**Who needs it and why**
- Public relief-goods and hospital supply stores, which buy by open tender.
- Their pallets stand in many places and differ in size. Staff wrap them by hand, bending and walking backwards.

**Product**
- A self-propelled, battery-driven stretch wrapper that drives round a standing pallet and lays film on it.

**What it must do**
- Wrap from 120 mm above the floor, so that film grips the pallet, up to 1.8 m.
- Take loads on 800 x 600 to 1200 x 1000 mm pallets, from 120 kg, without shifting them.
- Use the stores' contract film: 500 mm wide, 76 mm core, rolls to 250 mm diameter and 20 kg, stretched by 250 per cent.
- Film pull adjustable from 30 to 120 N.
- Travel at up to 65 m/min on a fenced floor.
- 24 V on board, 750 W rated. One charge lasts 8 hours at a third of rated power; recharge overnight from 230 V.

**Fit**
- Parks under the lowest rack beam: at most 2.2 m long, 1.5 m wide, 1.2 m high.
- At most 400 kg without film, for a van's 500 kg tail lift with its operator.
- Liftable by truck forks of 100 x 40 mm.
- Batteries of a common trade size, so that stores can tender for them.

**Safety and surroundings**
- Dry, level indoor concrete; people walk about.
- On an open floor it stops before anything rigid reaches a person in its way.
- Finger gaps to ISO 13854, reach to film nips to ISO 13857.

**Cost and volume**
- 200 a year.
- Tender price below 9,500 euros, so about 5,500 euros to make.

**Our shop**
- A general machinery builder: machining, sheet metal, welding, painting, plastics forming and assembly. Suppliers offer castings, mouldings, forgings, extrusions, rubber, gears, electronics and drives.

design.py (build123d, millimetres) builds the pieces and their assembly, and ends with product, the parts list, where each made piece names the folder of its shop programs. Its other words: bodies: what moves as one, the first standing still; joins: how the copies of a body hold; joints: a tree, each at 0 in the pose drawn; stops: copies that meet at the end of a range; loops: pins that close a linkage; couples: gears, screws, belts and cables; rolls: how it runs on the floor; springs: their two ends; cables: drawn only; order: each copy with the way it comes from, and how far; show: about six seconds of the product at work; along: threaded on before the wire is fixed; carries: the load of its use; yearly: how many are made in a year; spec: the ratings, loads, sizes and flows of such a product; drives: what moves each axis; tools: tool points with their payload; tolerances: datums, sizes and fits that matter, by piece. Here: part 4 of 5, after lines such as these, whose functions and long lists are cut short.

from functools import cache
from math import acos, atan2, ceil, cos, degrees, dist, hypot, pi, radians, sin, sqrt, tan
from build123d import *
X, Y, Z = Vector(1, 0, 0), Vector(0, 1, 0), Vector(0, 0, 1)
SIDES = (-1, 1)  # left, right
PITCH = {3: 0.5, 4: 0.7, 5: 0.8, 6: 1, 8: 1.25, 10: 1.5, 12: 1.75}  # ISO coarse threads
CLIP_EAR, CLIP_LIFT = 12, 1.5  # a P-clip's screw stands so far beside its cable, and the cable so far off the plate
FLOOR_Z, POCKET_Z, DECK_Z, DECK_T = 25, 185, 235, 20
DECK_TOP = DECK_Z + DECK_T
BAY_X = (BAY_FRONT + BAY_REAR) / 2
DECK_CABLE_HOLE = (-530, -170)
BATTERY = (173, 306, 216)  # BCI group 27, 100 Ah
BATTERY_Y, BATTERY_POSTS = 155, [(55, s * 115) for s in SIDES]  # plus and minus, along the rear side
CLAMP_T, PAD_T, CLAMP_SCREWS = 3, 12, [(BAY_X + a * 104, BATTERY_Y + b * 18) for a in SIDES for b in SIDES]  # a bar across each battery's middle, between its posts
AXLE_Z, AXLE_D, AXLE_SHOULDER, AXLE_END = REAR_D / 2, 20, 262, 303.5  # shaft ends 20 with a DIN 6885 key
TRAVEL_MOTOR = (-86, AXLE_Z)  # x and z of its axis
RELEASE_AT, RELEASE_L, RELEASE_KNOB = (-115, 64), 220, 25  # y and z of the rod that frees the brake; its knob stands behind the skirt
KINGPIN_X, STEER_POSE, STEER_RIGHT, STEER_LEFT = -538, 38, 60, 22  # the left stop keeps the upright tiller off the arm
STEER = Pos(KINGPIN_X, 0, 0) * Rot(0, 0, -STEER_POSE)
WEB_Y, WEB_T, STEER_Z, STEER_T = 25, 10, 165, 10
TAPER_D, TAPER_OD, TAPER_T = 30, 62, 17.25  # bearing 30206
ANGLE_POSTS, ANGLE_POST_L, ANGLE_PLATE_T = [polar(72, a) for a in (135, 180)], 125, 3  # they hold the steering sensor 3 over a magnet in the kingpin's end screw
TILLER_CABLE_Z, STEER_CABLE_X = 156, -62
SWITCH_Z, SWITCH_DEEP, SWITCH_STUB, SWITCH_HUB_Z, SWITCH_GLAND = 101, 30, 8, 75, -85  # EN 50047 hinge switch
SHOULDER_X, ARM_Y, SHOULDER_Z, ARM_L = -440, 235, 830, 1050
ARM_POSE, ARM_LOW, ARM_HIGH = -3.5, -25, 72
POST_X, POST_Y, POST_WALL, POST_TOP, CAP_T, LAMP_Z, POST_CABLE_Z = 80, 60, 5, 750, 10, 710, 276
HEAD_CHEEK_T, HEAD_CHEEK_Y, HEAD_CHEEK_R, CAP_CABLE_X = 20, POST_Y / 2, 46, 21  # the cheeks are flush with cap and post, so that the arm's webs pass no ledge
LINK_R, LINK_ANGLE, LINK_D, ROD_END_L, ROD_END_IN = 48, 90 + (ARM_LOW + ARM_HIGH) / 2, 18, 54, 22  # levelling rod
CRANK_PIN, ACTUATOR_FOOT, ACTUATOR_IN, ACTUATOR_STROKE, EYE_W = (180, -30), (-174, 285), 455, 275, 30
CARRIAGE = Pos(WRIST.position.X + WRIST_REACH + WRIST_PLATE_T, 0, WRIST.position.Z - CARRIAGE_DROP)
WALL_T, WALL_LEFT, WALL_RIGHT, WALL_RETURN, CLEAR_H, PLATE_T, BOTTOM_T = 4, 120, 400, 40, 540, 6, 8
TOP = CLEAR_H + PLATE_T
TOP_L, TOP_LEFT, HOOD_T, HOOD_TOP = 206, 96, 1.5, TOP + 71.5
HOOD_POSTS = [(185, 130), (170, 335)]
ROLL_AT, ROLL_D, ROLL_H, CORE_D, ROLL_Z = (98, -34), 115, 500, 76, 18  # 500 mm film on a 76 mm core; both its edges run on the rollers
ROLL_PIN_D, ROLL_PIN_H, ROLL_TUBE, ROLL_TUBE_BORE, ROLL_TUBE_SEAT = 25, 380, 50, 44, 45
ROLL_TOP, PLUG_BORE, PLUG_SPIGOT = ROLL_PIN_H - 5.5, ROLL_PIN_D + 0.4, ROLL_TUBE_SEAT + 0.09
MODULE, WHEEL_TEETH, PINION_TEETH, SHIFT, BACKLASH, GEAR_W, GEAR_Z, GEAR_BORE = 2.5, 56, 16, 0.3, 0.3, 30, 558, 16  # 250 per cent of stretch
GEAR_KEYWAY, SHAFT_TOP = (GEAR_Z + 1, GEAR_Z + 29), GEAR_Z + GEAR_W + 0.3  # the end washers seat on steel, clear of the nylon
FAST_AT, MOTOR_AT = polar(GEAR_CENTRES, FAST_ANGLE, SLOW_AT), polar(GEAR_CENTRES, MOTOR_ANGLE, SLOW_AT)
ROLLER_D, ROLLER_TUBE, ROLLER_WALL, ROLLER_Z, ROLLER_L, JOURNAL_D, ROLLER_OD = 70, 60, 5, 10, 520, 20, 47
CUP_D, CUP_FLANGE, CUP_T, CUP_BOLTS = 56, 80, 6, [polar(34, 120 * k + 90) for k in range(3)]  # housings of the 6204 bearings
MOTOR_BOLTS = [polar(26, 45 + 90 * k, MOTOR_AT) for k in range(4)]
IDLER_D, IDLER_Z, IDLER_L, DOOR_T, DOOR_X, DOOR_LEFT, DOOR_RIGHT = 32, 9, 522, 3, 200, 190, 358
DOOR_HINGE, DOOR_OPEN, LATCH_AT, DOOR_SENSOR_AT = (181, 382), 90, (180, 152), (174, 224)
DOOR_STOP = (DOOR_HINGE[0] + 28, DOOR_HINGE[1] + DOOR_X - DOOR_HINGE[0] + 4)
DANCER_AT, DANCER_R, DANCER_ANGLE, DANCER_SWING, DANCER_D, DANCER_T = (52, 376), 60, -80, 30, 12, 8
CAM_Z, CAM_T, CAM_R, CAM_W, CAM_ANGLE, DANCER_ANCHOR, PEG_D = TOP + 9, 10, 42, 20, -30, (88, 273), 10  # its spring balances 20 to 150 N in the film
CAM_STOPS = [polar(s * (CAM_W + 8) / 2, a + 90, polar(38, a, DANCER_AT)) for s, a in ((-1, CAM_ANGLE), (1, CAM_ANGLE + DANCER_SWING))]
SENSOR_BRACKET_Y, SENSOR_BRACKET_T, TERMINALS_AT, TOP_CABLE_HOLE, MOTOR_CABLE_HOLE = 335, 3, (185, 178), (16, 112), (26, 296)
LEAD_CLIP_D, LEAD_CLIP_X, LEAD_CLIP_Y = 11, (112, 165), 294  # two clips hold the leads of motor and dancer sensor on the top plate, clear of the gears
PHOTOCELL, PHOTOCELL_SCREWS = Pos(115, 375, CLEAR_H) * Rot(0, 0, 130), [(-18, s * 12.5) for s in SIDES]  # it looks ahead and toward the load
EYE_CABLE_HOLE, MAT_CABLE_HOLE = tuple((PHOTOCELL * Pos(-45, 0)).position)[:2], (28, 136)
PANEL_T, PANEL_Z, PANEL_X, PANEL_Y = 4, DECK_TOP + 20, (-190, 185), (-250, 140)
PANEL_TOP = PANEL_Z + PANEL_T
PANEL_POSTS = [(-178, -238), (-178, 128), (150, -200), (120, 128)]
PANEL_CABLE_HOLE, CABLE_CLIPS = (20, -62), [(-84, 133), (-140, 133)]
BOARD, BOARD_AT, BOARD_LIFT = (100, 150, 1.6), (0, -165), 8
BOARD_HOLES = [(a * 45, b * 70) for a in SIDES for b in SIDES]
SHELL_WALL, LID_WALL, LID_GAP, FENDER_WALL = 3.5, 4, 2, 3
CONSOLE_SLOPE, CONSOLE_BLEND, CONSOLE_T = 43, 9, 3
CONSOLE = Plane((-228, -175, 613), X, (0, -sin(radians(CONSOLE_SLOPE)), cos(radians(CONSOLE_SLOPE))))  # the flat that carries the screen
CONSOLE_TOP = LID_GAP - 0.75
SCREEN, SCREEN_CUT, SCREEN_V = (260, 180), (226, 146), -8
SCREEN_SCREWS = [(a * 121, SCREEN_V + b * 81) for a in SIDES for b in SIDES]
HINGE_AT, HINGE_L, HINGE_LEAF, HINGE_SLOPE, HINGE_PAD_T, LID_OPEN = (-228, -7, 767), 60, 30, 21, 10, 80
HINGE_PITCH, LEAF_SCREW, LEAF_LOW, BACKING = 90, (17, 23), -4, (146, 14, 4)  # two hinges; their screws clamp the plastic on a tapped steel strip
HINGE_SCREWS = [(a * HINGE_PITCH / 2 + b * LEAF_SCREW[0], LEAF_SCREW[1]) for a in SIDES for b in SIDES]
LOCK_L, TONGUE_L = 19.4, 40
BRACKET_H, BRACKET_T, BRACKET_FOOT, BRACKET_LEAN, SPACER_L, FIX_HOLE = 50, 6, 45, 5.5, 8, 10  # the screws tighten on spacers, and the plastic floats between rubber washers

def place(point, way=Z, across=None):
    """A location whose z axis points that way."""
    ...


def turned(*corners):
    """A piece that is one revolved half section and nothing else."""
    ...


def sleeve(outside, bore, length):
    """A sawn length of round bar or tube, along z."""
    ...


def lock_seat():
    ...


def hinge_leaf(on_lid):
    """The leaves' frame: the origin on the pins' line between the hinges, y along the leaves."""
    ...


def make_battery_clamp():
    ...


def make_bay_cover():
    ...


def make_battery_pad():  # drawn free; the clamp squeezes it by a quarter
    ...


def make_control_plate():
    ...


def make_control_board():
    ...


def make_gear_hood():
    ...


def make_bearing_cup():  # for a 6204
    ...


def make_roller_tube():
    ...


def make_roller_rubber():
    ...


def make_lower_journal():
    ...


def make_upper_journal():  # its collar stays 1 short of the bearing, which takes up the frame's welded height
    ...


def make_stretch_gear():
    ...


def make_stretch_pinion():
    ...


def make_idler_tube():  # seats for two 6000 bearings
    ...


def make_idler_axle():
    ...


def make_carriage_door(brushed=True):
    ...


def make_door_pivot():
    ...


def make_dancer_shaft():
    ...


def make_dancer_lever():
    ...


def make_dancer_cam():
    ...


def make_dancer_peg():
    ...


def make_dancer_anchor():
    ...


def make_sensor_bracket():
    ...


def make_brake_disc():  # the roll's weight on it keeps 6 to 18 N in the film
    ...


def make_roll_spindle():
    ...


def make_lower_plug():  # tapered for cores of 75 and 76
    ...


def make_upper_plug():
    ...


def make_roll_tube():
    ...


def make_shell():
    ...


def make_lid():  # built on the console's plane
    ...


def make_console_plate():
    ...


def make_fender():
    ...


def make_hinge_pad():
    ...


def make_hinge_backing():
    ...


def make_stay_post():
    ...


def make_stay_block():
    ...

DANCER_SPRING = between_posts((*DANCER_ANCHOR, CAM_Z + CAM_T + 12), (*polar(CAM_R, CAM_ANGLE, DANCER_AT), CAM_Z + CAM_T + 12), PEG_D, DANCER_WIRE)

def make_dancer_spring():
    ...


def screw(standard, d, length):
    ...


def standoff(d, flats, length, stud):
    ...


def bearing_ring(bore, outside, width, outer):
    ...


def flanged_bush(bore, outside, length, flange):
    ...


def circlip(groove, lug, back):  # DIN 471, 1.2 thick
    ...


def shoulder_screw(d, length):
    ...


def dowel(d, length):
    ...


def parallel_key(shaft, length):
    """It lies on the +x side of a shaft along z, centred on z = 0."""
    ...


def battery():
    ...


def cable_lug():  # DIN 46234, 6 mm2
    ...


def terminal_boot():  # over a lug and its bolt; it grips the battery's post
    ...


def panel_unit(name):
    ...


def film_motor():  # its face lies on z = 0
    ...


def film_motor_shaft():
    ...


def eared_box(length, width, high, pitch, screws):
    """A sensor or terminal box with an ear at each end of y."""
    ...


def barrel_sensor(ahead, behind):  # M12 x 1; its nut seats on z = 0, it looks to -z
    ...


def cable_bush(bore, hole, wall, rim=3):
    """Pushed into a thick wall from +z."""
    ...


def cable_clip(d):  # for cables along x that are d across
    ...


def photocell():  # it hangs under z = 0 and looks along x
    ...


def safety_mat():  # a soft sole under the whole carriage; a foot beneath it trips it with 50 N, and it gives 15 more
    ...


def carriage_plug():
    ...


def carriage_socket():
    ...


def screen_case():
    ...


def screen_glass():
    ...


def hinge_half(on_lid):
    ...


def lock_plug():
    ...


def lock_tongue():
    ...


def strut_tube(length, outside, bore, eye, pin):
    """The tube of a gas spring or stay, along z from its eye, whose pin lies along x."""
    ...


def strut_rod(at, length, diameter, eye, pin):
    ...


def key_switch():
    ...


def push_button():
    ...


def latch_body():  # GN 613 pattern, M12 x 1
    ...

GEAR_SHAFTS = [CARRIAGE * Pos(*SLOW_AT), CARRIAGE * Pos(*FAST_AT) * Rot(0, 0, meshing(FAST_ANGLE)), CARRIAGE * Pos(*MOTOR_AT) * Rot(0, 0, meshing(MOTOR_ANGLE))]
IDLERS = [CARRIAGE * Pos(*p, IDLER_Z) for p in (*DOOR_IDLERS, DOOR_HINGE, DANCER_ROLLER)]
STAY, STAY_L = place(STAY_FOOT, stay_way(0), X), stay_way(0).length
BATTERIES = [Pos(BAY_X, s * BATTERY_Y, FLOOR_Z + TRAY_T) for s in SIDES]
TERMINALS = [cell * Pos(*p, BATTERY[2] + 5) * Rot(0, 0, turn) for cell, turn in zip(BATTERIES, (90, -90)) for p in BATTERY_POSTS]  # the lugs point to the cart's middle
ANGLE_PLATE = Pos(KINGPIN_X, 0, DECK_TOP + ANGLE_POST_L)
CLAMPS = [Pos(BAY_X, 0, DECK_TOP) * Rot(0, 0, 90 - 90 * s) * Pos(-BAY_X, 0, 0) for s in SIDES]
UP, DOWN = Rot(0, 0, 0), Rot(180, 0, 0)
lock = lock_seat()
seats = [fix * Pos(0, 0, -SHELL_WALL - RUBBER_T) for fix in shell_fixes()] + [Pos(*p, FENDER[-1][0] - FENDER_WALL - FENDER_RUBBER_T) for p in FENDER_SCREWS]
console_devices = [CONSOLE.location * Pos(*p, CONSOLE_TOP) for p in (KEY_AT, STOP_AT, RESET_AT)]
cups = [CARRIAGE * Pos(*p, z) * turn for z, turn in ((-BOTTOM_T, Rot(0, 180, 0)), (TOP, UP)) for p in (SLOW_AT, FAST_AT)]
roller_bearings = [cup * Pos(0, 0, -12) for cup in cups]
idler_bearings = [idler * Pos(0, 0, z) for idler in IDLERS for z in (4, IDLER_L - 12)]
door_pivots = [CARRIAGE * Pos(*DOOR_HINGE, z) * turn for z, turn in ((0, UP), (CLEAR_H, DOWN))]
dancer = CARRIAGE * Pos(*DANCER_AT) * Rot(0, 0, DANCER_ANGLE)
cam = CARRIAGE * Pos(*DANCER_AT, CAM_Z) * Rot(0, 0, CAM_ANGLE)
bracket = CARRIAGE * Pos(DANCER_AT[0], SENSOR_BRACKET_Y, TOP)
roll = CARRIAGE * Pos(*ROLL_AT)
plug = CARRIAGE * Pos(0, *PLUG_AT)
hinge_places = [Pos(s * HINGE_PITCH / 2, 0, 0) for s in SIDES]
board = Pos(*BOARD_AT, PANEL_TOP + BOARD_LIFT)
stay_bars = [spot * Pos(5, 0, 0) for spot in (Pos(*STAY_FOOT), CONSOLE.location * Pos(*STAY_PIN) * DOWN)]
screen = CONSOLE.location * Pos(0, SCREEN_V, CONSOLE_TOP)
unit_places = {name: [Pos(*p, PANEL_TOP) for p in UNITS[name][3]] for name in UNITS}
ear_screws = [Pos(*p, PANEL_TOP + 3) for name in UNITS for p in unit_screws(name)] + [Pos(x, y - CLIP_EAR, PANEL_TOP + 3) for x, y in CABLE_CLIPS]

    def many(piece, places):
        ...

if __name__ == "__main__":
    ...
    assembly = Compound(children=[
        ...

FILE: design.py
        *many(make_bearing_cup(), cups),  # Bearing cup
        *many(screw("ISO7380", 5, 12), [cup * Pos(*p, CUP_T) for cup in cups for p in CUP_BOLTS]),  # Cup screw, thread lock
        *many(bearing_ring(JOURNAL_D, ROLLER_OD, 14, True), roller_bearings),  # Roller bearing outer
        *many(bearing_ring(JOURNAL_D, ROLLER_OD, 14, False), roller_bearings),  # Roller bearing inner
        *many(make_roller_tube(), [shaft * Pos(0, 0, ROLLER_Z) for shaft in GEAR_SHAFTS[:2]]),  # Roller tube
        *many(make_roller_rubber(), [shaft * Pos(0, 0, ROLLER_Z + 2) for shaft in GEAR_SHAFTS[:2]]),  # Roller rubber
        *many(make_lower_journal(), [shaft * Pos(0, 0, ROLLER_Z) * DOWN for shaft in GEAR_SHAFTS[:2]]),  # Lower journal
        *many(make_upper_journal(), [shaft * Pos(0, 0, ROLLER_Z + ROLLER_L) for shaft in GEAR_SHAFTS[:2]]),  # Upper journal
        CARRIAGE * Pos(*MOTOR_AT, CLEAR_H) * film_motor(),  # Film motor-1
        GEAR_SHAFTS[2] * Pos(0, 0, CLEAR_H) * film_motor_shaft(),  # Film motor shaft-1
        *many(screw("ISO4762", 5, 16), [CARRIAGE * Pos(*p, TOP) for p in MOTOR_BOLTS]),  # Motor screw, thread lock
        *many(parallel_key(GEAR_BORE, 28), [shaft * Pos(0, 0, sum(GEAR_KEYWAY) / 2) for shaft in GEAR_SHAFTS]),  # Gear key
        GEAR_SHAFTS[0] * Pos(0, 0, GEAR_Z) * make_stretch_gear(),  # Stretch gear-1
        *many(make_stretch_pinion(), [shaft * Pos(0, 0, GEAR_Z) for shaft in GEAR_SHAFTS[1:]]),  # Stretch pinion
        *many(sleeve(24, 6.4, 1.6), [shaft * Pos(0, 0, SHAFT_TOP) for shaft in GEAR_SHAFTS]),  # Gear washer
        *many(screw("ISO7380", 6, 12), [shaft * Pos(0, 0, SHAFT_TOP + 1.6) for shaft in GEAR_SHAFTS]),  # Gear screw, thread lock
        *many(make_idler_tube(), IDLERS),  # Idler tube
        *many(make_idler_axle(), IDLERS),  # Idler axle
        *many(bearing_ring(10, 26, 8, True), idler_bearings),  # Idler bearing outer
        *many(bearing_ring(10, 26, 8, False), idler_bearings),  # Idler bearing inner
        CARRIAGE * make_carriage_door(),  # Carriage door-1
        *many(screw("ISO7380", 5, 12), [idler * end for end in (Pos(0, 0, -DOOR_T) * DOWN, Pos(0, 0, IDLER_L + DOOR_T)) for idler in IDLERS[:2]]),  # Idler screw, thread lock
        *many(make_door_pivot(), door_pivots),  # Door pivot
        *many(screw("ISO7380", 5, 25), [pivot * Pos(0, 0, -plate) * DOWN for pivot, plate in zip(door_pivots, (BOTTOM_T, PLATE_T))]),  # Pivot screw, thread lock
        CARRIAGE * Pos(*DOOR_STOP, -BOTTOM_T) * dowel(8, 24),  # Door stop-1
        CARRIAGE * Pos(*LATCH_AT, IDLER_Z) * latch_body(),  # Door latch body-1
        CARRIAGE * Pos(*LATCH_AT, IDLER_Z) * turned((0, -14), (6, -14, 0.8), (6, 22), (21, 22, 2), (21, 38, 3), (0, 38)),  # Door latch pin-1
        CARRIAGE * Pos(*DOOR_SENSOR_AT, TOP) * barrel_sensor(10, 35),  # Door sensor-1
        dancer * Pos(0, 0, -PLATE_T) * make_dancer_shaft(),  # Dancer shaft-1
        *many(make_dancer_lever(), [dancer * Pos(0, 0, IDLER_Z) * DOWN, dancer * Pos(0, 0, IDLER_Z + IDLER_L)]),  # Dancer lever
        *many(screw("ISO10642", 5, 16), [IDLERS[3] * Pos(0, 0, -DANCER_T) * DOWN, IDLERS[3] * Pos(0, 0, IDLER_L + DANCER_T)]),  # Dancer screw, thread lock
        *many(flanged_bush(12, 14, 7, 20), [dancer, dancer * Pos(0, 0, TOP)]),  # Dancer bush
        cam * make_dancer_cam(),  # Dancer cam-1
        dancer * place((0, -12, CAM_Z + CAM_T / 2), Y) * sleeve(4, 2.4, 30),  # Cam pin-1
        cam * Pos(CAM_R, 0, 0) * make_dancer_peg(),  # Dancer peg-1
        CARRIAGE * Pos(*DANCER_ANCHOR, CLEAR_H) * make_dancer_anchor(),  # Dancer anchor-1
        CARRIAGE * DANCER_SPRING[0] * make_dancer_spring(),  # Dancer spring-1
        *many(dowel(8, 24), [CARRIAGE * Pos(*p, CLEAR_H) for p in CAM_STOPS]),  # Dancer stop
        bracket * make_sensor_bracket(),  # Sensor bracket-1
        bracket * place((0, -SENSOR_BRACKET_T / 2, 14), -Y, X) * barrel_sensor(19, 26),  # Dancer sensor-1
        CARRIAGE * Pos(*TERMINALS_AT, TOP) * eared_box(42, 30, 26, 54, 4),  # Terminal block-1
        *many(screw("ISO4762", 4, 8), [bracket * Pos(s * 10, -20, SENSOR_BRACKET_T) for s in SIDES] + [CARRIAGE * Pos(TERMINALS_AT[0], TERMINALS_AT[1] + s * 27, TOP + 3) for s in SIDES]),  # Top plate screw
        *many(cable_clip(LEAD_CLIP_D), [CARRIAGE * Pos(x, LEAD_CLIP_Y, TOP) * Rot(0, 0, 180) for x in LEAD_CLIP_X]),  # Top plate clip
        *many(screw("ISO4762", 4, 8), [CARRIAGE * Pos(x, LEAD_CLIP_Y + CLIP_EAR, TOP + 3) for x in LEAD_CLIP_X]),  # Clip screw, nylon patch
        *many(standoff(5, 8, 70, 6), [CARRIAGE * Pos(*p, TOP) for p in HOOD_POSTS]),  # Hood standoff
        CARRIAGE * make_gear_hood(),  # Gear hood-1
        *many(screw("ISO7380", 5, 12), [CARRIAGE * Pos(*p, HOOD_TOP) for p in HOOD_POSTS]),  # Hood screw
        CARRIAGE * PHOTOCELL * photocell(),  # Photocell-1
        *many(screw("ISO4762", 3, 20), [CARRIAGE * PHOTOCELL * Pos(*p, -16) * DOWN for p in PHOTOCELL_SCREWS]),  # Photocell screw
        CARRIAGE * safety_mat(),  # Safety mat-1
        plug * carriage_socket(),  # Carriage socket-1
        plug * carriage_plug(),  # Carriage plug-1
        *many(screw("ISO4762", 4, 8), [plug * place((-4, 0, s * 36), -X) for s in SIDES]),  # Socket screw
        roll * make_roll_spindle(),  # Roll spindle-1
        roll * Pos(0, 0, -BOTTOM_T) * DOWN * screw("ISO4017", 10, 25),  # Spindle bolt, thread lock-1
        roll * make_brake_disc(),  # Brake disc-1
        roll * make_lower_plug(),  # Lower plug-1
        roll * Pos(0, 0, 45) * make_roll_tube(),  # Roll tube-1
        roll * Pos(0, 0, ROLL_TOP) * make_upper_plug(),  # Upper plug-1
        roll * Pos(0, 0, ROLL_PIN_H - 4.95) * circlip(23.9, 4.4, 3),  # Spindle circlip-1
        roll * Pos(0, 0, ROLL_Z) * sleeve(ROLL_D, CORE_D, ROLL_H),  # Film roll-1

        *many(battery(), BATTERIES),  # Battery
        *many(cable_lug(), TERMINALS),  # Battery lug
        *many(sleeve(14.8, 8.1, 2), [spot * Pos(0, 0, 2) for spot in TERMINALS]),  # Terminal washer
        *many(screw("ISO4017", 8, 16), [spot * Pos(0, 0, 4) for spot in TERMINALS]),  # Terminal bolt
        *many(terminal_boot(), TERMINALS),  # Terminal boot
        make_bay_cover(),  # Bay cover-1
        *many(make_battery_pad(), [clamp * Pos(BAY_X, BATTERY_Y, -PAD_T) for clamp in CLAMPS]),  # Battery pad
        *many(make_battery_clamp(), CLAMPS),  # Battery clamp
        *many(screw("ISO7380", 6, 12), [clamp * Pos(*p, CLAMP_T) for clamp in CLAMPS for p in CLAMP_SCREWS]),  # Clamp screw, thread lock
        *many(standoff(6, 10, PANEL_Z - DECK_TOP, 10), [Pos(*p, DECK_TOP) for p in PANEL_POSTS]),  # Plate standoff
        Pos(0, 0, PANEL_Z) * make_control_plate(),  # Control plate-1
        *many(screw("ISO7380", 6, 12), [Pos(*p, PANEL_TOP) for p in PANEL_POSTS] + [ANGLE_PLATE * Pos(*p, ANGLE_PLATE_T) for p in ANGLE_POSTS]),  # Plate screw
        unit_places["Charger"][0] * panel_unit("Charger"),  # Charger-1
        *many(panel_unit("Motor drive"), unit_places["Motor drive"]),  # Motor drive
        unit_places["Contactor"][0] * panel_unit("Contactor"),  # Contactor-1
        unit_places["Fuse holder"][0] * panel_unit("Fuse holder"),  # Fuse holder-1
        unit_places["Control fuse"][0] * panel_unit("Control fuse"),  # Control fuse-1
        unit_places["Isolator"][0] * panel_unit("Isolator"),  # Isolator-1
        unit_places["Safety relay"][0] * panel_unit("Safety relay"),  # Safety relay-1
        unit_places["Beeper"][0] * panel_unit("Beeper"),  # Beeper-1
        unit_places["Terminal strip"][0] * panel_unit("Terminal strip"),  # Terminal strip-1
        unit_places["Film fuse"][0] * panel_unit("Film fuse"),  # Film fuse-1
        unit_places["Film contactor"][0] * panel_unit("Film contactor"),  # Film contactor-1
        unit_places["Precharge resistor"][0] * panel_unit("Precharge resistor"),  # Precharge resistor-1
        *many(screw("ISO4762", 4, 8), ear_screws),  # Unit screw, nylon patch
        Pos(*PANEL_CABLE_HOLE, PANEL_Z) * cable_bush(24, 32, PANEL_T),  # Plate grommet-1
        Pos(*DECK_CABLE_HOLE, DECK_Z) * cable_bush(16, 22, DECK_T),  # Deck grommet-1
        STEER * Pos(STEER_CABLE_X, 0, STEER_Z) * cable_bush(10, 16, STEER_T),  # Steering grommet-1
        place((SHOULDER_X, ARM_Y - POST_Y / 2 + POST_WALL, POST_CABLE_Z), -Y) * cable_bush(19, 25, POST_WALL),  # Pedestal grommet-1
        Pos(SHOULDER_X + CAP_CABLE_X, ARM_Y, POST_TOP) * cable_bush(16, 18, CAP_T, 0.8),  # Cap grommet-1
        *many(cable_bush(11.5, 16, PLATE_T), [CARRIAGE * Pos(*p, CLEAR_H) for p in (TOP_CABLE_HOLE, MOTOR_CABLE_HOLE, EYE_CABLE_HOLE)] + [CARRIAGE * Pos(*MAT_CABLE_HOLE, -PLATE_T)]),  # Carriage grommet
        *many(cable_clip(7), [Pos(*p, PANEL_TOP) for p in CABLE_CLIPS]),  # Cable clip
        *many(standoff(3, 5.5, BOARD_LIFT, 5), [board * Pos(*p, -BOARD_LIFT) for p in BOARD_HOLES]),  # Board standoff
        board * make_control_board(),  # Control board-1
        *many(screw("ISO4762", 3, 6), [board * Pos(*p, BOARD[2]) for p in BOARD_HOLES]),  # Board screw

        make_shell(),  # Shell-1
        make_fender(),  # Fender-1
        *many(sleeve(16, 8, 3), seats + [seat * Pos(0, 0, SPACER_L - 3) for seat in seats]),  # Rubber washer
        *many(sleeve(8, 6.2, SPACER_L), seats),  # Shell spacer
        *many(sleeve(18, 6.4, 1.6), [seat * Pos(0, 0, SPACER_L) for seat in seats]),  # Shell washer
        *many(screw("ISO7380", 6, 16), [seat * Pos(0, 0, SPACER_L + 1.6) for seat in seats]),  # Shell screw
        CONSOLE.location * make_lid(),  # Lid-1
        CONSOLE.location * make_console_plate(),  # Console plate-1
        screen * screen_case(),  # Touch screen case-1
        screen * screen_glass(),  # Touch screen glass-1
        *many(screw("ISO4762", 4, 8), [CONSOLE.location * Pos(*p, CONSOLE_TOP - CONSOLE_T) * DOWN for p in SCREEN_SCREWS]),  # Screen screw
        console_devices[0] * key_switch(),  # Key switch-1
        console_devices[1] * turned((0, -44), (22, -44), (22, 0), (29.5, 0), (29.5, 11), (20, 11), (20, 20), (40, 20), (40, 34, 4), (0, 37)),  # Emergency stop button-1
        console_devices[2] * push_button(),  # Reset button-1
        *many(sleeve(29, 22, 6), [spot * Pos(0, 0, -CONSOLE_T - 6) for spot in console_devices[:2]]),  # Switch ring nut
        *many(hinge_half(False), [spot * hinge_leaf(False) for spot in hinge_places]),  # Hinge shell leaf
        *many(hinge_half(True), [spot * hinge_leaf(True) for spot in hinge_places]),  # Hinge lid leaf
        *many(make_hinge_backing(), [hinge_leaf(on_lid) * Pos(0, 0, LEAF_LOW - wall) for on_lid, wall in ((False, HINGE_PAD_T + SHELL_WALL), (True, LID_WALL))]),  # Hinge backing
        hinge_leaf(False) * make_hinge_pad(),  # Hinge pad-1
        stay_bars[0] * make_stay_post(),  # Stay post-1
        stay_bars[1] * make_stay_block(),  # Stay block-1
        STAY * strut_tube(290, 14, 8, 9.6, 6),  # Lid stay tube-1
        STAY * strut_rod(STAY_L, 290, 8, 9.6, 6),  # Lid stay rod-1
        *many(shoulder_screw(6, 10), [bar * place((-10, 0, 0), -X) for bar in stay_bars]),  # Stay screw, thread lock
        *many(screw("ISO7380", 5, 20), [hinge_leaf(False) * Pos(*p, LEAF_LOW + 2) for p in HINGE_SCREWS]),  # Long hinge screw, nylon patch
        *many(screw("ISO7380", 5, 10), [hinge_leaf(True) * Pos(*p, LEAF_LOW + 2) for p in HINGE_SCREWS]),  # Short hinge screw, nylon patch
        lock * turned((12.1, 0.1 - LOCK_L), (19, 0.1 - LOCK_L), (19, 0.1), (25, 0.1), (25, 4, 1.5), (12.1, 4)),  # Lid lock body-1
        lock * lock_plug(),  # Lid lock plug-1
        lock * lock_tongue(),  # Lid lock tongue-1
        lock * Pos(0, 0, -LOCK_L - 2) * DOWN * screw("ISO7380", 4, 8),  # Tongue screw-1
        lock * Pos(0, 0, -LID_WALL - 4.97) * sleeve(25, 19, 3),  # Lid lock nut-1
    ])


# ================================================================ the product
def copies(*names):
    """Copies by name: "Pin" is Pin-1, ("Pin", 3) is Pin-1 to Pin-3, ("Pin", 2, 3) is Pin-2 and Pin-3, "Pin-2" is itself."""
    out = []
    for name in names:
        if isinstance(name, str):
            out.append(name if name[-1].isdigit() and "-" in name else f"{name}-1")
        else:
            out += [f"{name[0]}-{k}" for k in range(name[1] if len(name) > 2 else 1, name[-1] + 1)]
    return out


def xyz(vector):
    return [round(v, 4) for v in Vector(vector)]


def heading(frame, way):
    """A direction of that frame, as the product sees it."""
    return (frame * Pos(way)).position - frame.position


def thread(male, d, start, end, pitch=None):
    return {"male": male, "d": d, "pitch": pitch or PITCH[d], "from": xyz(start), "to": xyz(end)}


def joined(how, first, *others):
    return [[copies(first)[0], other, how] for other in copies(*others)]


def paired(how, first, second, count):
    return [[a, b, how] for a, b in zip(copies((first, count)), copies((second, count)))]


def hinge(name, on, moves, at, axis, span=None, **more):
    return {"name": name, "type": "hinge", "on": on, "moves": moves, "at": xyz(at), "axis": xyz(axis), **({"range": span} if span else {}), **more}


def slide(name, on, moves, at, axis, span, **more):
    return {**hinge(name, on, moves, at, axis, span, **more), "type": "slide"}


def stop(joint, at, *between):
    return {"joint": joint, "at": at, "between": copies(*between)}


def put(way, travel, *names, **more):
    return {"put": copies(*names), "from": xyz(way), "travel": travel, **more}


def led(moves, *names):
    return {"put": copies(*names), "path": [xyz(move) for move in moves]}


def first(*names):
    return {"put": copies(*names)}


def group(name, steps, way, travel=None):
    """What is built aside, and the way, or the moves, by which it comes in."""
    arrival = {"from": xyz(way), "travel": travel} if travel else {"path": [xyz(move) for move in way]}
    return [{"group": name, "steps": steps}, {"put": ["@" + name], **arrival}]


S235, S355, C45, POM = "mild steel S235", "structural steel S355", "steel C45", "acetal (POM)"
BLACK, YELLOW, ZINC, BRIGHT = "#17171a paint", "#e6ac00 paint", "zinc steel", "steel"
MADE = [
    (S235, BLACK, ["Battery tray", "Fork pocket", "Pocket cap", "Front cheek left", "Front cheek right", "Rear cheek", "Bay wall", "Front deck", "Rear deck", "Axle rail", "Rear skirt", "Shell bracket", "Fender bracket", "Stop post", "Spring anchor",
                   "Pedestal post", "Pedestal gusset", "Pedestal cap", "Pedestal cheek left", "Pedestal cheek right", "Actuator lug", "Stay post", "Bumper guide", "Side plate", "Battery clamp", "Counterweight plate", "Counterweight block", "Switch spacer",
                   "Counterweight bar", "Bay cover",
                   "Steering plate", "Steering web", "Tiller stop", "Feeler foot", "Feeler block", "Tiller hub", "Tiller lug", "Tiller head plate", "Tiller head", "Tiller grip", "Bumper shoe left", "Bumper shoe right", "Band clamp", "Carriage door"]),
    (S355, BLACK, ["Kingpin", "Front axle", "Feeler arm", "Tiller tube", "Bumper pin"]),
    (S235, YELLOW, ["Arm channel left", "Arm channel right", "Arm nose", "Shoulder ring", "Wrist ring", "Crank boss", "Cover boss", "Arm cover", "Arm cover nose", "Wrist plate", "Wrist lug", "Rod spacer",
                    "Carriage wall", "Carriage gusset", "Carriage ledge", "Carriage top", "Dancer anchor", "Gear hood", "Nose guard"]),
    (S355, YELLOW, ["Carriage bottom"]),
    (S235, ZINC, ["Kingpin housing", "Spring lever", "Spring peg", "Control plate", "Sensor bracket", "Dancer shaft", "Dancer lever", "Dancer cam", "Dancer peg", "Door pivot", "Idler axle", "Levelling rod", "Steering sensor plate", "Hinge backing"]),
    (C45, ZINC, ["Seal ring", "Feeler spindle", "Shoulder sleeve", "Shoulder shaft", "Wrist pin", "Roll spindle"]),
    (S355, BRIGHT, ["Lower journal", "Upper journal"]),
    ("aluminium 6061-T6", "aluminium", ["Bearing cup", "Idler tube", "Roll tube", "Roller tube"]),
    ("aluminium 5052-H32", YELLOW, ["Console plate", "Stay block"]),
    (POM, "black plastic", ["Lower plug", "Upper plug"]),
    ("PA6", "white plastic", ["Stretch gear", "Stretch pinion"]),
    ("spring steel", BLACK, ["Bumper band"]),
    ("rubber NBR", "black rubber", ["Roller rubber"]),
    ("foam", "black rubber", ["Battery pad"]),
    ("cork", "cork", ["Brake disc"]),
    ("ABS", "#e6ac00 plastic", ["Shell", "Fender"]),
    ("ABS", "#8d8b8c plastic", ["Lid"]),
    ("ABS", "black plastic", ["Hinge pad"]),
    ("spring steel", ZINC, ["Steering spring", "Dancer spring", "Bumper spring"]),
    ("FR4", "green plastic", ["Control board"]),
]

STANDARD = {  # liquid thread lock would crack ABS, so the screws of units and hinges are bought with a nylon patch to DIN 267-28
    "ISO7380 M4x8": ["Tongue screw"], "ISO7380 M5x12": ["Cup screw, thread lock", "Idler screw, thread lock", "Hood screw"], "ISO7380 M5x25": ["Pivot screw, thread lock"],
    "ISO7380 M5x8": ["Guard screw, thread lock"], "ISO7380 M5x10": ["Short hinge screw, nylon patch"], "ISO7380 M5x20": ["Long hinge screw, nylon patch"],
    "ISO7380 M6x8": ["Side screw, thread lock"], "ISO7380 M6x12": ["Arm cover screw", "Gear screw, thread lock", "Clamp screw, thread lock", "Plate screw", "Band screw, thread lock"], "ISO7380 M6x16": ["Shell screw"],
    "ISO4017 M8x16": ["End bolt, thread lock", "Terminal bolt"], "ISO4017 M8x20": ["Axle bolt, thread lock"], "ISO4017 M10x20": ["Feeler bolt, thread lock"], "ISO4017 M10x25": ["Carriage bolt", "Spindle bolt, thread lock"],
    "ISO4762 M3x6": ["Board screw", "Angle sensor screw"], "ISO4762 M3x20": ["Photocell screw"], "ISO4762 M4x8": ["Top plate screw", "Clip screw, nylon patch", "Socket screw", "Unit screw, nylon patch", "Screen screw"], "ISO4762 M4x35": ["Switch screw, thread lock"],
    "ISO4762 M5x16": ["Wrist screw, thread lock", "Motor screw, thread lock"], "ISO4762 M6x16": ["Shoulder screw, thread lock", "Frame screw, thread lock"], "ISO4762 M10x25": ["Housing screw, thread lock"],
    "ISO10642 M5x16": ["Dancer screw, thread lock"], "ISO4026 M8x10": ["Feeler clamp screw"], "ROD M12x260": ["Counterweight stud, thread lock"], "ISO7089 M12": ["Counterweight washer"],
    "ISO4026 M4x5": ["Switch set screw, thread lock"], "ISO4035 M12": ["Rod nut"], "ISO7040 M10": ["Carriage nut"], "ISO7040 M12": ["Counterweight nut"],
    "ISO2338 12x60": ["Rod pin"], "ISO2338 8x24": ["Door stop", "Dancer stop"], "DIN6799 6": ["Strut clip"], "DIN6799 9": ["Pin clip", "Bumper clip"],
    "BEARING 6204": ["Roller bearing outer", "Roller bearing inner"], "BEARING 6000": ["Idler bearing outer", "Idler bearing inner"],
}


def standoff_threads(d, length, stud):
    return [thread(True, d, (0, 0, 0), (0, 0, -stud)), thread(False, d, (0, 0, length), (0, 0, length - min(2.5 * d, length - 2)))]


def ring_thread(d, length, pitch):
    return [thread(False, d, (0, 0, 0), (0, 0, length), pitch)]


TRANSAXLE, ACTUATOR = "transaxle gear motor 24 V 400 W, 32 N m at the axle, with differential, spring-applied brake 4 N m on the motor, and encoder", f"linear actuator 24 V 150 W, 6 kN, stroke {ACTUATOR_STROKE}, self-locking, with end switches and backup nut"
FILM_MOTOR, TOUCH_SCREEN = "planetary gear motor 24 V 200 W, 10:1", "touch screen panel 10 inch, 24 V 8 W, RS-485"
REAR_WHEEL, FRONT_WHEEL, FEELER_WHEEL = "drive wheel 225 x 50, rubber on aluminium, keyed bore 20", "wheel 160 x 40, rubber on polyamide, roller bearing, bore 20", "wheel 300 x 60, polyurethane on polyamide, plain bore 20"
TAPER, SHOULDER_BEARING, ROD_END = "taper roller bearing 30206", "ball bearing 6008-2RS-NR, with snap ring", "rod end ISO 12240-4, male M12"
GAS_SPRING, LID_STAY = "gas spring with eyes 8/18, stroke 60, length 205, 350 N", "telescopic lid stay with eyes, 345 to 511 long, latching when drawn out"
HINGE, LOCK, LATCH, CONNECTOR = "hinge 60 x 60 x 2, stainless, for M5", "cam lock 19 mm", "index plunger M12x1, pin 6", "rectangular connector set with latch and gland, 2 poles of 40 A and 12 of 10 A"
PROXIMITY_SWITCH = "fail-safe inductive safety switch M12, PL d, two outputs, 24 V"
HINGE_SWITCH = "safety hinge switch EN 50047 with hollow shaft 8, 2 NC opening positively at 4 degrees, 24 V 3 A"
CABLE_BUSHES = [("Deck", "16 x 22 x 20", 6), ("Steering", "10 x 16 x 10", 3), ("Pedestal", "19 x 25 x 5", 4), ("Carriage", "11.5 x 16 x 6", 2),
                ("Plate", "24 x 32 x 4", 5), ("Cap", "16 x 18 x 10", 1), ("Tiller", "7.5 x 10 x 3", 1), ("Head", "10 x 16 x 3", 1)]
PLASTIC, RUBBER = "black plastic", "black rubber"
# name: what is ordered, material, finish, grams, threads
BOUGHT = {
    "Warning lamp": ("LED signal lamp 24 V 3 W, red, M20", "PC", "#ff2018 plastic", 60, [thread(True, 20, (0, 0, 0), (0, 0, -8), 1.5)]),
    "Transaxle case": (TRANSAXLE, "aluminium A380", "dark grey paint", 15500, [thread(False, 8, *[(TRAVEL_MOTOR[0] + s * 6, *RELEASE_AT) for s in (1, -1)])]),
    "Transaxle shaft": (TRANSAXLE, C45, BRIGHT, 330, [thread(False, 8, (0, 0, AXLE_END), (0, 0, AXLE_END - 20))]),
    "Wheel key": ("parallel key DIN 6885 A 6x6x32", C45, BRIGHT, 9, []),
    "Brake release rod": ("pull rod 10 x 220 with M8 end and ball knob 25, for the brake's hand release", S235, ZINC, 150, [thread(True, 8, (0, 0, 0), (0, 0, -11))]),
    "Stop sleeve": ("rubber hollow spring 19 x 60 x 40, 70 Shore A", "rubber NBR", RUBBER, 120, []),
    "Gear key": ("parallel key DIN 6885 A 5x5x28", C45, BRIGHT, 5, []),
    "Rear wheel centre": (REAR_WHEEL, "aluminium A380", "#b9b9b9 paint", 1150, []),
    "Rear tyre": (REAR_WHEEL, "rubber", RUBBER, 950, []),
    "Front wheel centre": (FRONT_WHEEL, "PA6", "#8d8b8c plastic", 350, []),
    "Front tyre": (FRONT_WHEEL, "rubber", RUBBER, 360, []),
    "Feeler wheel centre": (FEELER_WHEEL, "PA6", PLASTIC, 1800, []),
    "Feeler tyre": (FEELER_WHEEL, "TPU", "#5c1212 rubber", 1300, []),
    "End washer": ("large washer 8.4 x 30 x 2.5", S235, ZINC, 13, []),
    "Gear washer": ("large washer 6.4 x 24 x 1.6", S235, ZINC, 5, []),
    "Shell washer": ("large washer ISO 7093 M6", S235, YELLOW, 3, []),
    "Rubber washer": ("rubber washer 8 x 16 x 3, self-adhesive on one face", "rubber EPDM", RUBBER, 1, []),
    "Shell spacer": ("spacer sleeve 6.2 x 8 x 8", S235, ZINC, 1, []),
    "Wheel washer": ("shim ring DIN 988 20x28x2", S235, ZINC, 5, []),
    "Cam pin": ("slotted spring pin ISO 8752 4 x 30", "spring steel", "blackened steel", 2, []),
    "Safety mat": ("pressure-sensitive safety bumper to ISO 13856-3, 25 thick, 50 N, 15 overtravel, four-wire, self-adhesive, sold cut to outline, 24 V", "foam", "#e6ac00 rubber", 750, []),
    "Wheel circlip": ("shaft circlip DIN 471 20 x 1.2, groove 19 x 1.3", "spring steel", "blackened steel", 1, []),
    "Spindle circlip": ("shaft circlip DIN 471 25 x 1.2, groove 23.9 x 1.3", "spring steel", "blackened steel", 2, []),
    "Kingpin bearing outer": (TAPER, "bearing steel 100Cr6", BRIGHT, 80, []),
    "Kingpin bearing inner": (TAPER, "bearing steel 100Cr6", BRIGHT, 150, []),
    "Kingpin seal": ("shaft seal DIN 3760 40x62x8", "rubber NBR", RUBBER, 22, []),
    "Kingpin nut": ("self-locking round nut M30x1.5", C45, ZINC, 55, ring_thread(TAPER_D, 9, 1.5)),
    "Shoulder bearing outer": (SHOULDER_BEARING, "bearing steel 100Cr6", BRIGHT, 125, []),
    "Shoulder bearing inner": (SHOULDER_BEARING, "bearing steel 100Cr6", BRIGHT, 70, []),
    "Tiller bush": ("flanged composite bush 12x14x12", "phosphor bronze", "bronze", 5, []),
    "Dancer bush": ("flanged composite bush 12x14x7", "phosphor bronze", "bronze", 3, []),
    "Wrist bush": ("flanged composite bush 25x28x11.5", "phosphor bronze", "bronze", 16, []),
    "Long clevis pin": ("clevis pin 12 x 75 with clip groove", C45, ZINC, 72, []),
    "Short clevis pin": ("clevis pin 12 x 56 with clip groove", C45, ZINC, 56, []),
    "Long strut pin": ("clevis pin 8 x 75 with clip groove", C45, ZINC, 32, []),
    "Short strut pin": ("clevis pin 8 x 26 with clip groove", C45, ZINC, 12, []),
    "Strut spacer": ("spacer sleeve 8.4 x 13 x 19", S235, ZINC, 11, []),
    "Gas spring tube": (GAS_SPRING, S235, BLACK, 90, []),
    "Gas spring rod": (GAS_SPRING, C45, "chrome", 55, []),
    "Lid stay tube": (LID_STAY, S235, ZINC, 120, []),
    "Lid stay rod": (LID_STAY, S235, ZINC, 110, []),
    "Stay screw, thread lock": ("shoulder screw ISO 7379 6 x 10, M5", "alloy steel 42CrMo4", "blackened steel", 6, [thread(True, 5, (0, 0, -10), (0, 0, -19.5))]),
    "Rod end body": (ROD_END, C45, ZINC, 75, [thread(True, 12, (ROD_END_L, 0, 0), (21, 0, 0))]),
    "Rod end ball": (ROD_END, "bearing steel 100Cr6", BRIGHT, 25, []),
    "Tiller plug": ("ribbed tube plug 80 x 45", "LDPE", PLASTIC, 20, []),
    "Key switch": ("key selector switch 22 mm, 2 NO, 24 V 6 A", "PA6", PLASTIC, 70, [thread(True, 22, (0, 0, 0), (0, 0, -14), 1.5)]),
    "Emergency stop button": ("emergency stop button 22 mm, 2 NC, 24 V 3 A", "PA6", "#c81e1e plastic", 60, [thread(True, 22, (0, 0, 0), (0, 0, -14), 1.5)]),
    "Switch ring nut": ("panel nut M22x1.5", "PA6", PLASTIC, 2, ring_thread(22, 6, 1.5)),
    "Travel button": ("panel push button 16 mm, 24 V 2 A", "PA6", PLASTIC, 12, [thread(True, 16, (0, 0, 0), (0, 0, -10), 1)]),
    "Belly button": ("panel stop button 16 mm with mushroom head 32, momentary, 2 NC opening positively, 24 V 2 A", "PA6", PLASTIC, 20, [thread(True, 16, (0, 0, 0), (0, 0, -10), 1)]),
    "Tiller sensor": (PROXIMITY_SWITCH, "brass C360", "nickel", 25, [thread(True, 12, (0, 0, 0), (0, 0, -19), 1)]),
    "Steering sensor": ("contactless magnetic angle sensor 24 V, 0 to 5 V out over 360 degrees, air gap 1 to 5", "PA6-GF30", PLASTIC, 45, []),
    "Magnet screw, thread lock": ("hexagon screw M8 x 16 with a magnet in its head, the angle sensor's position marker", "stainless steel 304", "stainless steel", 12, [thread(True, 8, (0, 0, 0), (0, 0, -16))]),
    "Sensor standoff": (f"hexagon standoff M6 x {ANGLE_POST_L}, male and female", S235, ZINC, 84, standoff_threads(6, ANGLE_POST_L, 10)),
    "Arm plug": ("ribbed push-in blanking plug for a hole of 13, drawn free", "TPE", "#e6ac00 plastic", 1, []),
    "Reset button": ("panel push button 16 mm, 24 V 2 A", "PA6", "#e4e4e8 plastic", 12, [thread(True, 16, (0, 0, 0), (0, 0, -10), 1)]),
    "Button ring nut": ("panel nut M16x1", "brass C360", "nickel", 3, ring_thread(16, 3, 1)),
    "Bumper switch shaft": (HINGE_SWITCH, "stainless steel 304", "stainless steel", 25, [thread(False, 4, (-9, 0, SWITCH_HUB_Z + 4), (-SWITCH_STUB / 2, 0, SWITCH_HUB_Z + 4))]),
    "Bumper switch": (HINGE_SWITCH, "PA6-GF30", PLASTIC, 80, []),
    "Bumper peg": ("grooved pin with neck DIN 1469 C 8 x 16", S235, ZINC, 6, []),
    "Bumper bush": ("flanged composite bush 12x14x7", "phosphor bronze", "bronze", 3, []),
    "Arm angle sensor": ("inclination sensor 24 V, 0 to 5 V out", "PA6-GF30", PLASTIC, 45, []),
    "Arm grommet": ("rubber grommet 12 x 20 x 3", "rubber EPDM", RUBBER, 3, []),
    **{f"{where} grommet": (f"push-in cable bush {sizes}", "rubber EPDM", RUBBER, grams, []) for where, sizes, grams in CABLE_BUSHES},
    "Cable clip": ("cable clamp, P-clip 7 mm", "PA6", PLASTIC, 2, []),
    "Top plate clip": ("cable clamp, P-clip 11 mm", "PA6", PLASTIC, 2, []),
    "Lift actuator housing": (ACTUATOR, "aluminium 6063-T6", "dark grey paint", 4300, []),
    "Lift actuator rod": (ACTUATOR, "stainless steel 304", "stainless steel", 1100, []),
    "Film motor": (FILM_MOTOR, S235, BLACK, 3100, [thread(False, 5, (x - MOTOR_AT[0], y - MOTOR_AT[1], 0), (x - MOTOR_AT[0], y - MOTOR_AT[1], -12)) for x, y in MOTOR_BOLTS]),
    "Film motor shaft": (FILM_MOTOR, C45, BRIGHT, 130, [thread(False, 6, (0, 0, SHAFT_TOP - CLEAR_H), (0, 0, SHAFT_TOP - CLEAR_H - 15))]),
    "Door latch body": (LATCH, S235, "blackened steel", 18, [thread(True, 12, (0, 0, 0), (0, 0, -DOOR_T), 1)]),
    "Door latch pin": (LATCH, C45, PLASTIC, 14, []),
    "Door sensor": (PROXIMITY_SWITCH, "brass C360", "nickel", 25, [thread(True, 12, (0, 0, 0), (0, 0, -10), 1)]),
    "Dancer sensor": ("inductive distance sensor M12, 24 V, 0 to 10 V out", "brass C360", "nickel", 25, [thread(True, 12, (0, 0, 0), (0, 0, -19), 1)]),
    "Terminal block": ("two-tier terminal block, 12 poles, 32 A", "PA6", "grey plastic", 60, []),
    "Terminal strip": ("two-tier terminal strip, 12 poles, 32 A", "PA6", "grey plastic", 70, []),
    "Photocell": ("diffuse photoelectric sensor 24 V, range 1.5 m", "ABS", PLASTIC, 35, []),
    "Carriage socket": (CONNECTOR, "aluminium A380", "#9a9a9a paint", 70, []),
    "Carriage plug": (CONNECTOR, "aluminium A380", "#9a9a9a paint", 90, []),
    "Hood standoff": ("hexagon standoff M5 x 70, male and female", S235, ZINC, 28, standoff_threads(5, 70, 6)),
    "Plate standoff": ("hexagon standoff M6 x 20, male and female", S235, ZINC, 12, standoff_threads(6, PANEL_Z - DECK_TOP, 10)),
    "Board standoff": ("hexagon standoff M3 x 8, male and female", "brass C360", "nickel", 2, standoff_threads(3, BOARD_LIFT, 5)),
    "Film roll": ("stretch film, 500 mm on a 76 mm core", "LDPE", "#e9dfc4 plastic", 2700, []),
    "Battery": ("AGM traction battery 12 V 100 Ah, BCI group 27, with M8 terminals", "PP", "dark grey plastic", 30000, [thread(False, 8, (*p, BATTERY[2] + 5), (*p, BATTERY[2] - 9)) for p in BATTERY_POSTS]),
    "Battery lug": ("ring terminal DIN 46234 M8, 6 mm2", "copper", "tin", 5, []),
    "Terminal washer": ("spring washer DIN 127 M8", "spring steel", ZINC, 2, []),
    "Terminal boot": ("insulating boot for an M8 battery terminal", "rubber EPDM", RUBBER, 6, []),
    "Charger": ("on-board battery charger 230 V to 24 V 12 A, double insulated, with mains fuse and drive interlock", "aluminium 6063-T6", "aluminium", 1900, []),
    "Motor drive": ("four-quadrant DC motor driver 24 V 30 A, 60 A peak, with current limit, and hard-wired forward and reverse inhibit inputs that block the bridge when open", "aluminium 6063-T6", "aluminium", 320, []),
    "Contactor": ("DC contactor 24 V 100 A, with mirror contact to IEC 60947-4-1 and coil suppressor", "PA6-GF30", PLASTIC, 400, []),
    "Precharge resistor": ("wirewound resistor 33 ohm 25 W in an aluminium case", "aluminium 6063-T6", "aluminium", 15, []),
    "Fuse holder": ("fuse holder with 50 A strip fuse", "PA6-GF30", PLASTIC, 60, []),
    "Control fuse": ("fuse holder with 5 A blade fuse", "PA6-GF30", PLASTIC, 20, []),
    "Film fuse": ("fuse holder with 15 A blade fuse", "PA6-GF30", PLASTIC, 20, []),
    "Film contactor": ("DC contactor 24 V 40 A, with mirror contact", "PA6-GF30", PLASTIC, 130, []),
    "Isolator": ("battery isolator switch 24 V 100 A", "PA6-GF30", "#c81e1e plastic", 150, []),
    "Safety relay": ("configurable safety relay 24 V, PL d, 20 inputs, 6 safe outputs of 2 A, 2 signal outputs, with contactor monitoring", "PA6", "#e6ac00 plastic", 240, []),
    "Beeper": ("piezo beeper 24 V 20 mA", "ABS", PLASTIC, 20, []),
    "Touch screen case": (TOUCH_SCREEN, "ABS", "#e4e4e8 plastic", 750, [thread(False, 4, (u, v - SCREEN_V, 0), (u, v - SCREEN_V, 5.5)) for u, v in SCREEN_SCREWS]),
    "Touch screen glass": (TOUCH_SCREEN, "glass", "#1c3550 plastic", 80, []),
    "Hinge shell leaf": (HINGE, "stainless steel 304", "blackened steel", 40, []),
    "Hinge lid leaf": (HINGE, "stainless steel 304", "blackened steel", 35, []),
    "Lid lock body": (LOCK, "zinc", PLASTIC, 25, [thread(True, 19, (0, 0, 0), (0, 0, -19), 1)]),
    "Lid lock plug": (LOCK, "zinc", PLASTIC, 16, [thread(False, 4, (0, 0, -LOCK_L - 1.8), (0, 0, 8 - LOCK_L))]),
    "Lid lock tongue": ("cam 40 for a cam lock", S235, ZINC, 11, []),
    "Lid lock nut": ("panel nut M19x1", "brass C360", "nickel", 5, ring_thread(19, 3, 1)),
}
pieces = {name: {"folder": name.lower().replace(" ", "_"), "material": material, "finish": finish} for material, finish, names in MADE for name in names}
pieces |= {name: {"bought": standard} for standard, names in STANDARD.items() for name in names}
pieces |= {name: {"bought": what, "material": material, "finish": finish, "grams": grams, **({"threads": threads} if threads else {})} for name, (what, material, finish, grams, threads) in BOUGHT.items()}
pieces["Film roll"]["prop"] = True
for name, finish in (("Shell screw", YELLOW), ("Arm cover screw", YELLOW), ("Hood screw", YELLOW), ("Side screw, thread lock", "blackened steel"), ("Band screw, thread lock", "blackened steel")):
    pieces[name]["finish"] = finish
for name in ("Wheel circlip", "Spindle circlip"):
    pieces[name]["flexible"] = True


def idler(k):
    return copies(f"Idler tube-{k}", ("Idler bearing outer", 2 * k - 1, 2 * k))


def stretch_roller(k, gear_copy):
    return copies(*(f"{name}-{k}" for name in ("Roller tube", "Roller rubber", "Lower journal", "Upper journal", "Roller bearing inner", "Gear key", "Gear washer", "Gear screw, thread lock")), f"Roller bearing inner-{k + 2}", gear_copy)


bodies = {
    "frame": copies("Battery tray"),
    **{f"{hand} wheel": [f"{name}-{k}" for name in ("Transaxle shaft", "Wheel key", "Rear wheel centre", "Rear tyre", "End washer", "End bolt, thread lock")] for k, hand in ((1, "left"), (2, "right"))},
    "steering": copies(("Kingpin bearing inner", 2), "Kingpin", "Seal ring", "Kingpin nut", "Spring lever", "Spring peg", "End washer-3", "Magnet screw, thread lock", "Steering plate", ("Steering web", 2), "Front axle", "Tiller stop",
                       ("Wheel washer", 6), ("Wheel circlip", 4), "Feeler foot", "Feeler arm", "Feeler block", ("Feeler bolt, thread lock", 3), "Feeler spindle", ("Feeler clamp screw", 2), "Long clevis pin-1", "Pin clip-1", "Steering grommet",
                       ("Strut spacer", 2), "Long strut pin", "Strut clip-1", "Tiller sensor"),
    **{f"{hand} front wheel": [f"Front wheel centre-{k}", f"Front tyre-{k}"] for k, hand in ((1, "left"), (2, "right"))},
    "feeler": copies("Feeler wheel centre", "Feeler tyre"),
    "tiller": copies("Tiller hub", ("Tiller bush", 2), "Tiller tube", "Tiller head plate", "Tiller head", "Tiller grip", "Tiller plug", ("Travel button", 2), "Belly button", ("Button ring nut", 3),
                     ("Tiller lug", 2), "Short strut pin", "Strut clip-2", "Tiller grommet", "Head grommet"),
    "gas spring": copies("Gas spring tube"), "gas spring rod": copies("Gas spring rod"),
    **{f"{hand} shoe": copies(f"Bumper shoe {hand}", ("Band screw, thread lock", 2 * k - 1, 2 * k), *(f"{name}-{k}" for name in ("Band clamp", "Bumper pin", "Bumper clip", "Bumper peg", "Bumper switch shaft", "Switch set screw, thread lock")))
       for k, hand in ((1, "left"), (2, "right"))},
    "arm": copies(("Shoulder bearing inner", 2), "Shoulder sleeve", "Arm channel left", "Arm channel right", "Arm nose", ("Shoulder ring", 2), ("Wrist ring", 2), ("Crank boss", 2), ("Cover boss", 2), "Shoulder shaft", "Wrist pin", ("Shoulder screw, thread lock", 3),
                  ("Wrist screw, thread lock", 3), "Arm cover", "Arm cover nose", ("Arm cover screw", 3), "Arm angle sensor", ("Angle sensor screw", 2), ("Arm grommet", 2), ("Arm plug", 4), "Long clevis pin-2", "Pin clip-2"),
    "actuator": copies("Lift actuator housing"),
    "ram": copies("Lift actuator rod"),
    "levelling link": copies("Levelling rod", ("Rod end body", 2), ("Rod nut", 2)),
    "carriage": copies("Rod end ball-2", "Rod pin-2", ("Rod spacer", 2), "Wrist plate", ("Wrist lug", 2), ("Wrist bush", 2), ("Carriage bolt", 4), ("Carriage nut", 4), "Carriage wall", "Carriage bottom", "Carriage gusset", ("Carriage ledge", 2), "Carriage top",
                       ("Frame screw, thread lock", 4), ("Bearing cup", 4), ("Cup screw, thread lock", 12), ("Roller bearing outer", 4), "Film motor", ("Motor screw, thread lock", 4), ("Door pivot", 2), ("Pivot screw, thread lock", 2), "Idler axle-3", ("Idler bearing inner", 5, 6), "Door stop", "Door sensor", ("Dancer bush", 2),
                       "Dancer anchor", "Dancer spring", ("Dancer stop", 2), "Sensor bracket", "Dancer sensor", "Terminal block", ("Top plate screw", 4), ("Top plate clip", 2), ("Clip screw, nylon patch", 2), ("Hood standoff", 2), "Gear hood", ("Hood screw", 2), "Photocell", ("Photocell screw", 2),
                       ("Carriage grommet", 4), "Safety mat", "Carriage socket", "Carriage plug", ("Socket screw", 2), "Roll spindle", "Spindle bolt, thread lock", "Brake disc", "Spindle circlip"),
    "slow roller": stretch_roller(1, "Stretch gear-1"),
    "fast roller": stretch_roller(2, "Stretch pinion-1"),
    "motor pinion": copies("Film motor shaft", "Gear key-3", "Gear washer-3", "Gear screw, thread lock-3", "Stretch pinion-2"),
    "door": copies("Carriage door", ("Idler axle", 2), ("Idler bearing inner", 4), ("Idler screw, thread lock", 4), "Door latch body"),
    "latch": copies("Door latch pin"),
    "dancer": copies("Dancer shaft", ("Dancer lever", 2), ("Dancer screw, thread lock", 2), "Idler axle-4", ("Idler bearing inner", 7, 8), "Dancer cam", "Cam pin", "Dancer peg"),
    **{f"idler {k}": idler(k) for k in (1, 2, 3, 4)},
    "roll": copies("Lower plug", "Roll tube", "Upper plug", "Film roll"),
    "lid": copies("Lid", "Console plate", "Touch screen case", "Touch screen glass", ("Screen screw", 4), ("Hinge lid leaf", 2), ("Short hinge screw, nylon patch", 4), "Hinge backing-2", "Lid lock body", "Lid lock nut", "Stay block", "Stay screw, thread lock-2",
                  "Key switch", "Emergency stop button", "Reset button", ("Switch ring nut", 2), "Button ring nut-4"),
    "stay": copies("Lid stay tube"), "stay rod": copies("Lid stay rod"),
    "lock": copies("Lid lock plug", "Lid lock tongue", "Tongue screw"),
}

joins = [
    *joined("weld", "Battery tray-1", "Battery tray-2", "Fork pocket-1", "Front cheek left", "Front cheek right", "Front deck", "Counterweight block"),
    *joined("weld", "Battery tray-2", "Fork pocket-2", "Rear cheek", "Rear deck", "Counterweight bar-2"),
    *joined("weld", "Bay wall", ("Battery tray", 2), ("Fork pocket", 2), "Front cheek right", "Front deck", "Rear deck"),
    *joined("weld", "Fork pocket-1", "Front cheek left", "Front cheek right", "Front deck"),
    *joined("weld", "Fork pocket-2", "Rear cheek", "Rear deck", ("Axle rail", 2), ("Pocket cap", 2)),
    *joined("weld", "Fork pocket-3", "Rear deck", ("Axle rail", 2), "Rear skirt"),
    *joined("weld", "Rear deck", ("Axle rail", 2), "Shell bracket-2", "Shell bracket-3", "Shell bracket-5", "Shell bracket-6", "Fender bracket", ("Actuator lug", 2), "Stay post"),
    *joined("weld", "Rear skirt", ("Axle rail", 2)),
    *joined("weld", "Front deck", "Shell bracket-1", "Shell bracket-4", ("Stop post", 2), "Spring anchor", "Pedestal post", "Pedestal gusset", "Counterweight bar-1"),
    *joined("weld", "Pedestal post", "Pedestal gusset", "Pedestal cap"),
    *joined("weld", "Pedestal cap", "Pedestal cheek left", "Pedestal cheek right"),
    *paired("press", "Stop post", "Stop sleeve", 2),
    *joined("weld", "Front cheek left", "Bumper guide-1", "Switch spacer-1"), *joined("weld", "Front cheek right", "Bumper guide-2", "Switch spacer-2"),
    *[join for k, hand in ((1, "left"), (2, "right")) for join in (*joined("press", f"Bumper guide-{k}", f"Bumper bush-{k}", f"Bumper bush-{k + 2}", f"Bumper peg-{k + 2}"),
                                                                   *joined("weld", f"Bumper shoe {hand}", f"Bumper pin-{k}"), *joined("press", f"Bumper shoe {hand}", f"Bumper peg-{k}"))],
    *joined("press", "Kingpin housing", ("Kingpin bearing outer", 2), ("Kingpin seal", 2)),
    *joined("weld", "Steering plate", "Kingpin", ("Steering web", 2)),
    *joined("weld", "Front axle", ("Steering web", 2)), *joined("weld", "Tiller stop", ("Steering web", 2)),
    *joined("weld", "Spring lever", "Spring peg"),
    *joined("weld", "Feeler arm", "Feeler foot", "Feeler block"),
    *joined("weld", "Tiller tube", "Tiller hub", "Tiller head plate"), *joined("weld", "Tiller hub", ("Tiller lug", 2)), *joined("weld", "Tiller head", "Tiller head plate", "Tiller grip"),
    *joined("press", "Tiller hub", ("Tiller bush", 2)), *joined("press", "Tiller head", "Tiller plug"),
    *joined("press", "Pedestal cheek left", "Shoulder bearing outer-1", "Rod pin-1"), *joined("press", "Pedestal cheek right", "Shoulder bearing outer-2", "Rod pin-1"), *paired("press", "Rod pin", "Rod end ball", 2),
    *joined("press", "Shoulder sleeve", ("Shoulder bearing inner", 2)),  # the inner rings of the rollers and idlers are push fits between shoulders
    *joined("weld", "Arm channel left", "Arm channel right", "Arm nose", "Shoulder ring-1", "Wrist ring-1", "Crank boss-1", ("Cover boss", 2)),
    *joined("weld", "Arm channel right", "Arm nose", "Shoulder ring-2", "Wrist ring-2", "Crank boss-2"),
    *joined("weld", "Arm cover", "Arm cover nose"),
    *joined("weld", "Wrist plate", ("Wrist lug", 2)), *paired("press", "Wrist lug", "Wrist bush", 2), *paired("weld", "Wrist lug", "Rod spacer", 2), *joined("press", "Rod pin-2", ("Wrist lug", 2), ("Rod spacer", 2)),
    *joined("weld", "Carriage wall", "Carriage bottom", "Carriage gusset", ("Carriage ledge", 2)), *joined("weld", "Carriage bottom", "Carriage gusset"),
    *joined("press", "Carriage bottom", "Door stop", "Dancer bush-1"), *joined("press", "Carriage top", "Dancer bush-2", ("Dancer stop", 2)), *joined("weld", "Carriage top", "Dancer anchor"),
    *paired("press", "Bearing cup", "Roller bearing outer", 4),
    *paired("press", "Roller tube", "Lower journal", 2), *paired("press", "Roller tube", "Upper journal", 2), *paired("overmould", "Roller rubber", "Roller tube", 2),
    *[[f"{name}-{k}", f"Roller bearing inner-{k + shift}", "press"] for k in (1, 2) for name, shift in (("Lower journal", 0), ("Upper journal", 2))],
    *[[f"Idler {part}-{k}", f"Idler bearing {ring}-{2 * k - end}", "press"] for k in (1, 2, 3, 4) for end in (0, 1) for part, ring in (("tube", "outer"), ("axle", "inner"))],
    *joined("weld", "Dancer shaft", ("Dancer lever", 2)), *joined("weld", "Dancer cam", "Dancer peg"), *joined("press", "Cam pin", "Dancer cam", "Dancer shaft"),
    *joined("press", "Roll tube", "Lower plug", "Upper plug"), *joined("rests", "Film roll", "Lower plug"),
    *[[f"Battery pad-{k}", f"Battery clamp-{k}", "glue"] for k in (1, 2)],
    *[[f"Terminal boot-{k + 1}", f"Battery-{k // 2 + 1}", "press"] for k in range(4)],
    *paired("glue", "Shell bracket", "Rubber washer", 6), *joined("glue", "Fender bracket", ("Rubber washer", 7, 8)),
    *joined("glue", "Carriage bottom", "Safety mat"), *joined("weld", "Console plate", "Stay block"),
    *joined("glue", "Touch screen glass", "Touch screen case"),  # it comes so from its maker
    *joined("glue", "Console plate", "Lid"),  # an elastic bond, which takes up the two materials' growth
    # The cable bushes and the tiller's plug grip by their ribs, and are drawn squeezed to their holes
    *joined("press", "Arm channel left", ("Arm plug", 2)), *joined("press", "Arm channel right", ("Arm plug", 3, 4)),
    *joined("press", "Control plate", "Plate grommet"), *joined("press", "Front deck", "Deck grommet"), *joined("press", "Steering plate", "Steering grommet"),
    *joined("press", "Pedestal post", "Pedestal grommet"), *joined("press", "Pedestal cap", "Cap grommet"), *joined("press", "Tiller tube", "Tiller grommet"), *joined("press", "Tiller head plate", "Head grommet"),
    *joined("press", "Carriage top", ("Carriage grommet", 3)), *joined("press", "Carriage bottom", "Carriage grommet-4"),
]

STEER_ACROSS, LOCK_SEAT = heading(STEER, Y), lock_seat()
STEER_RANGE, ARM_RANGE = [STEER_POSE - STEER_RIGHT, STEER_POSE + STEER_LEFT], [ARM_LOW - ARM_POSE, ARM_HIGH - ARM_POSE]
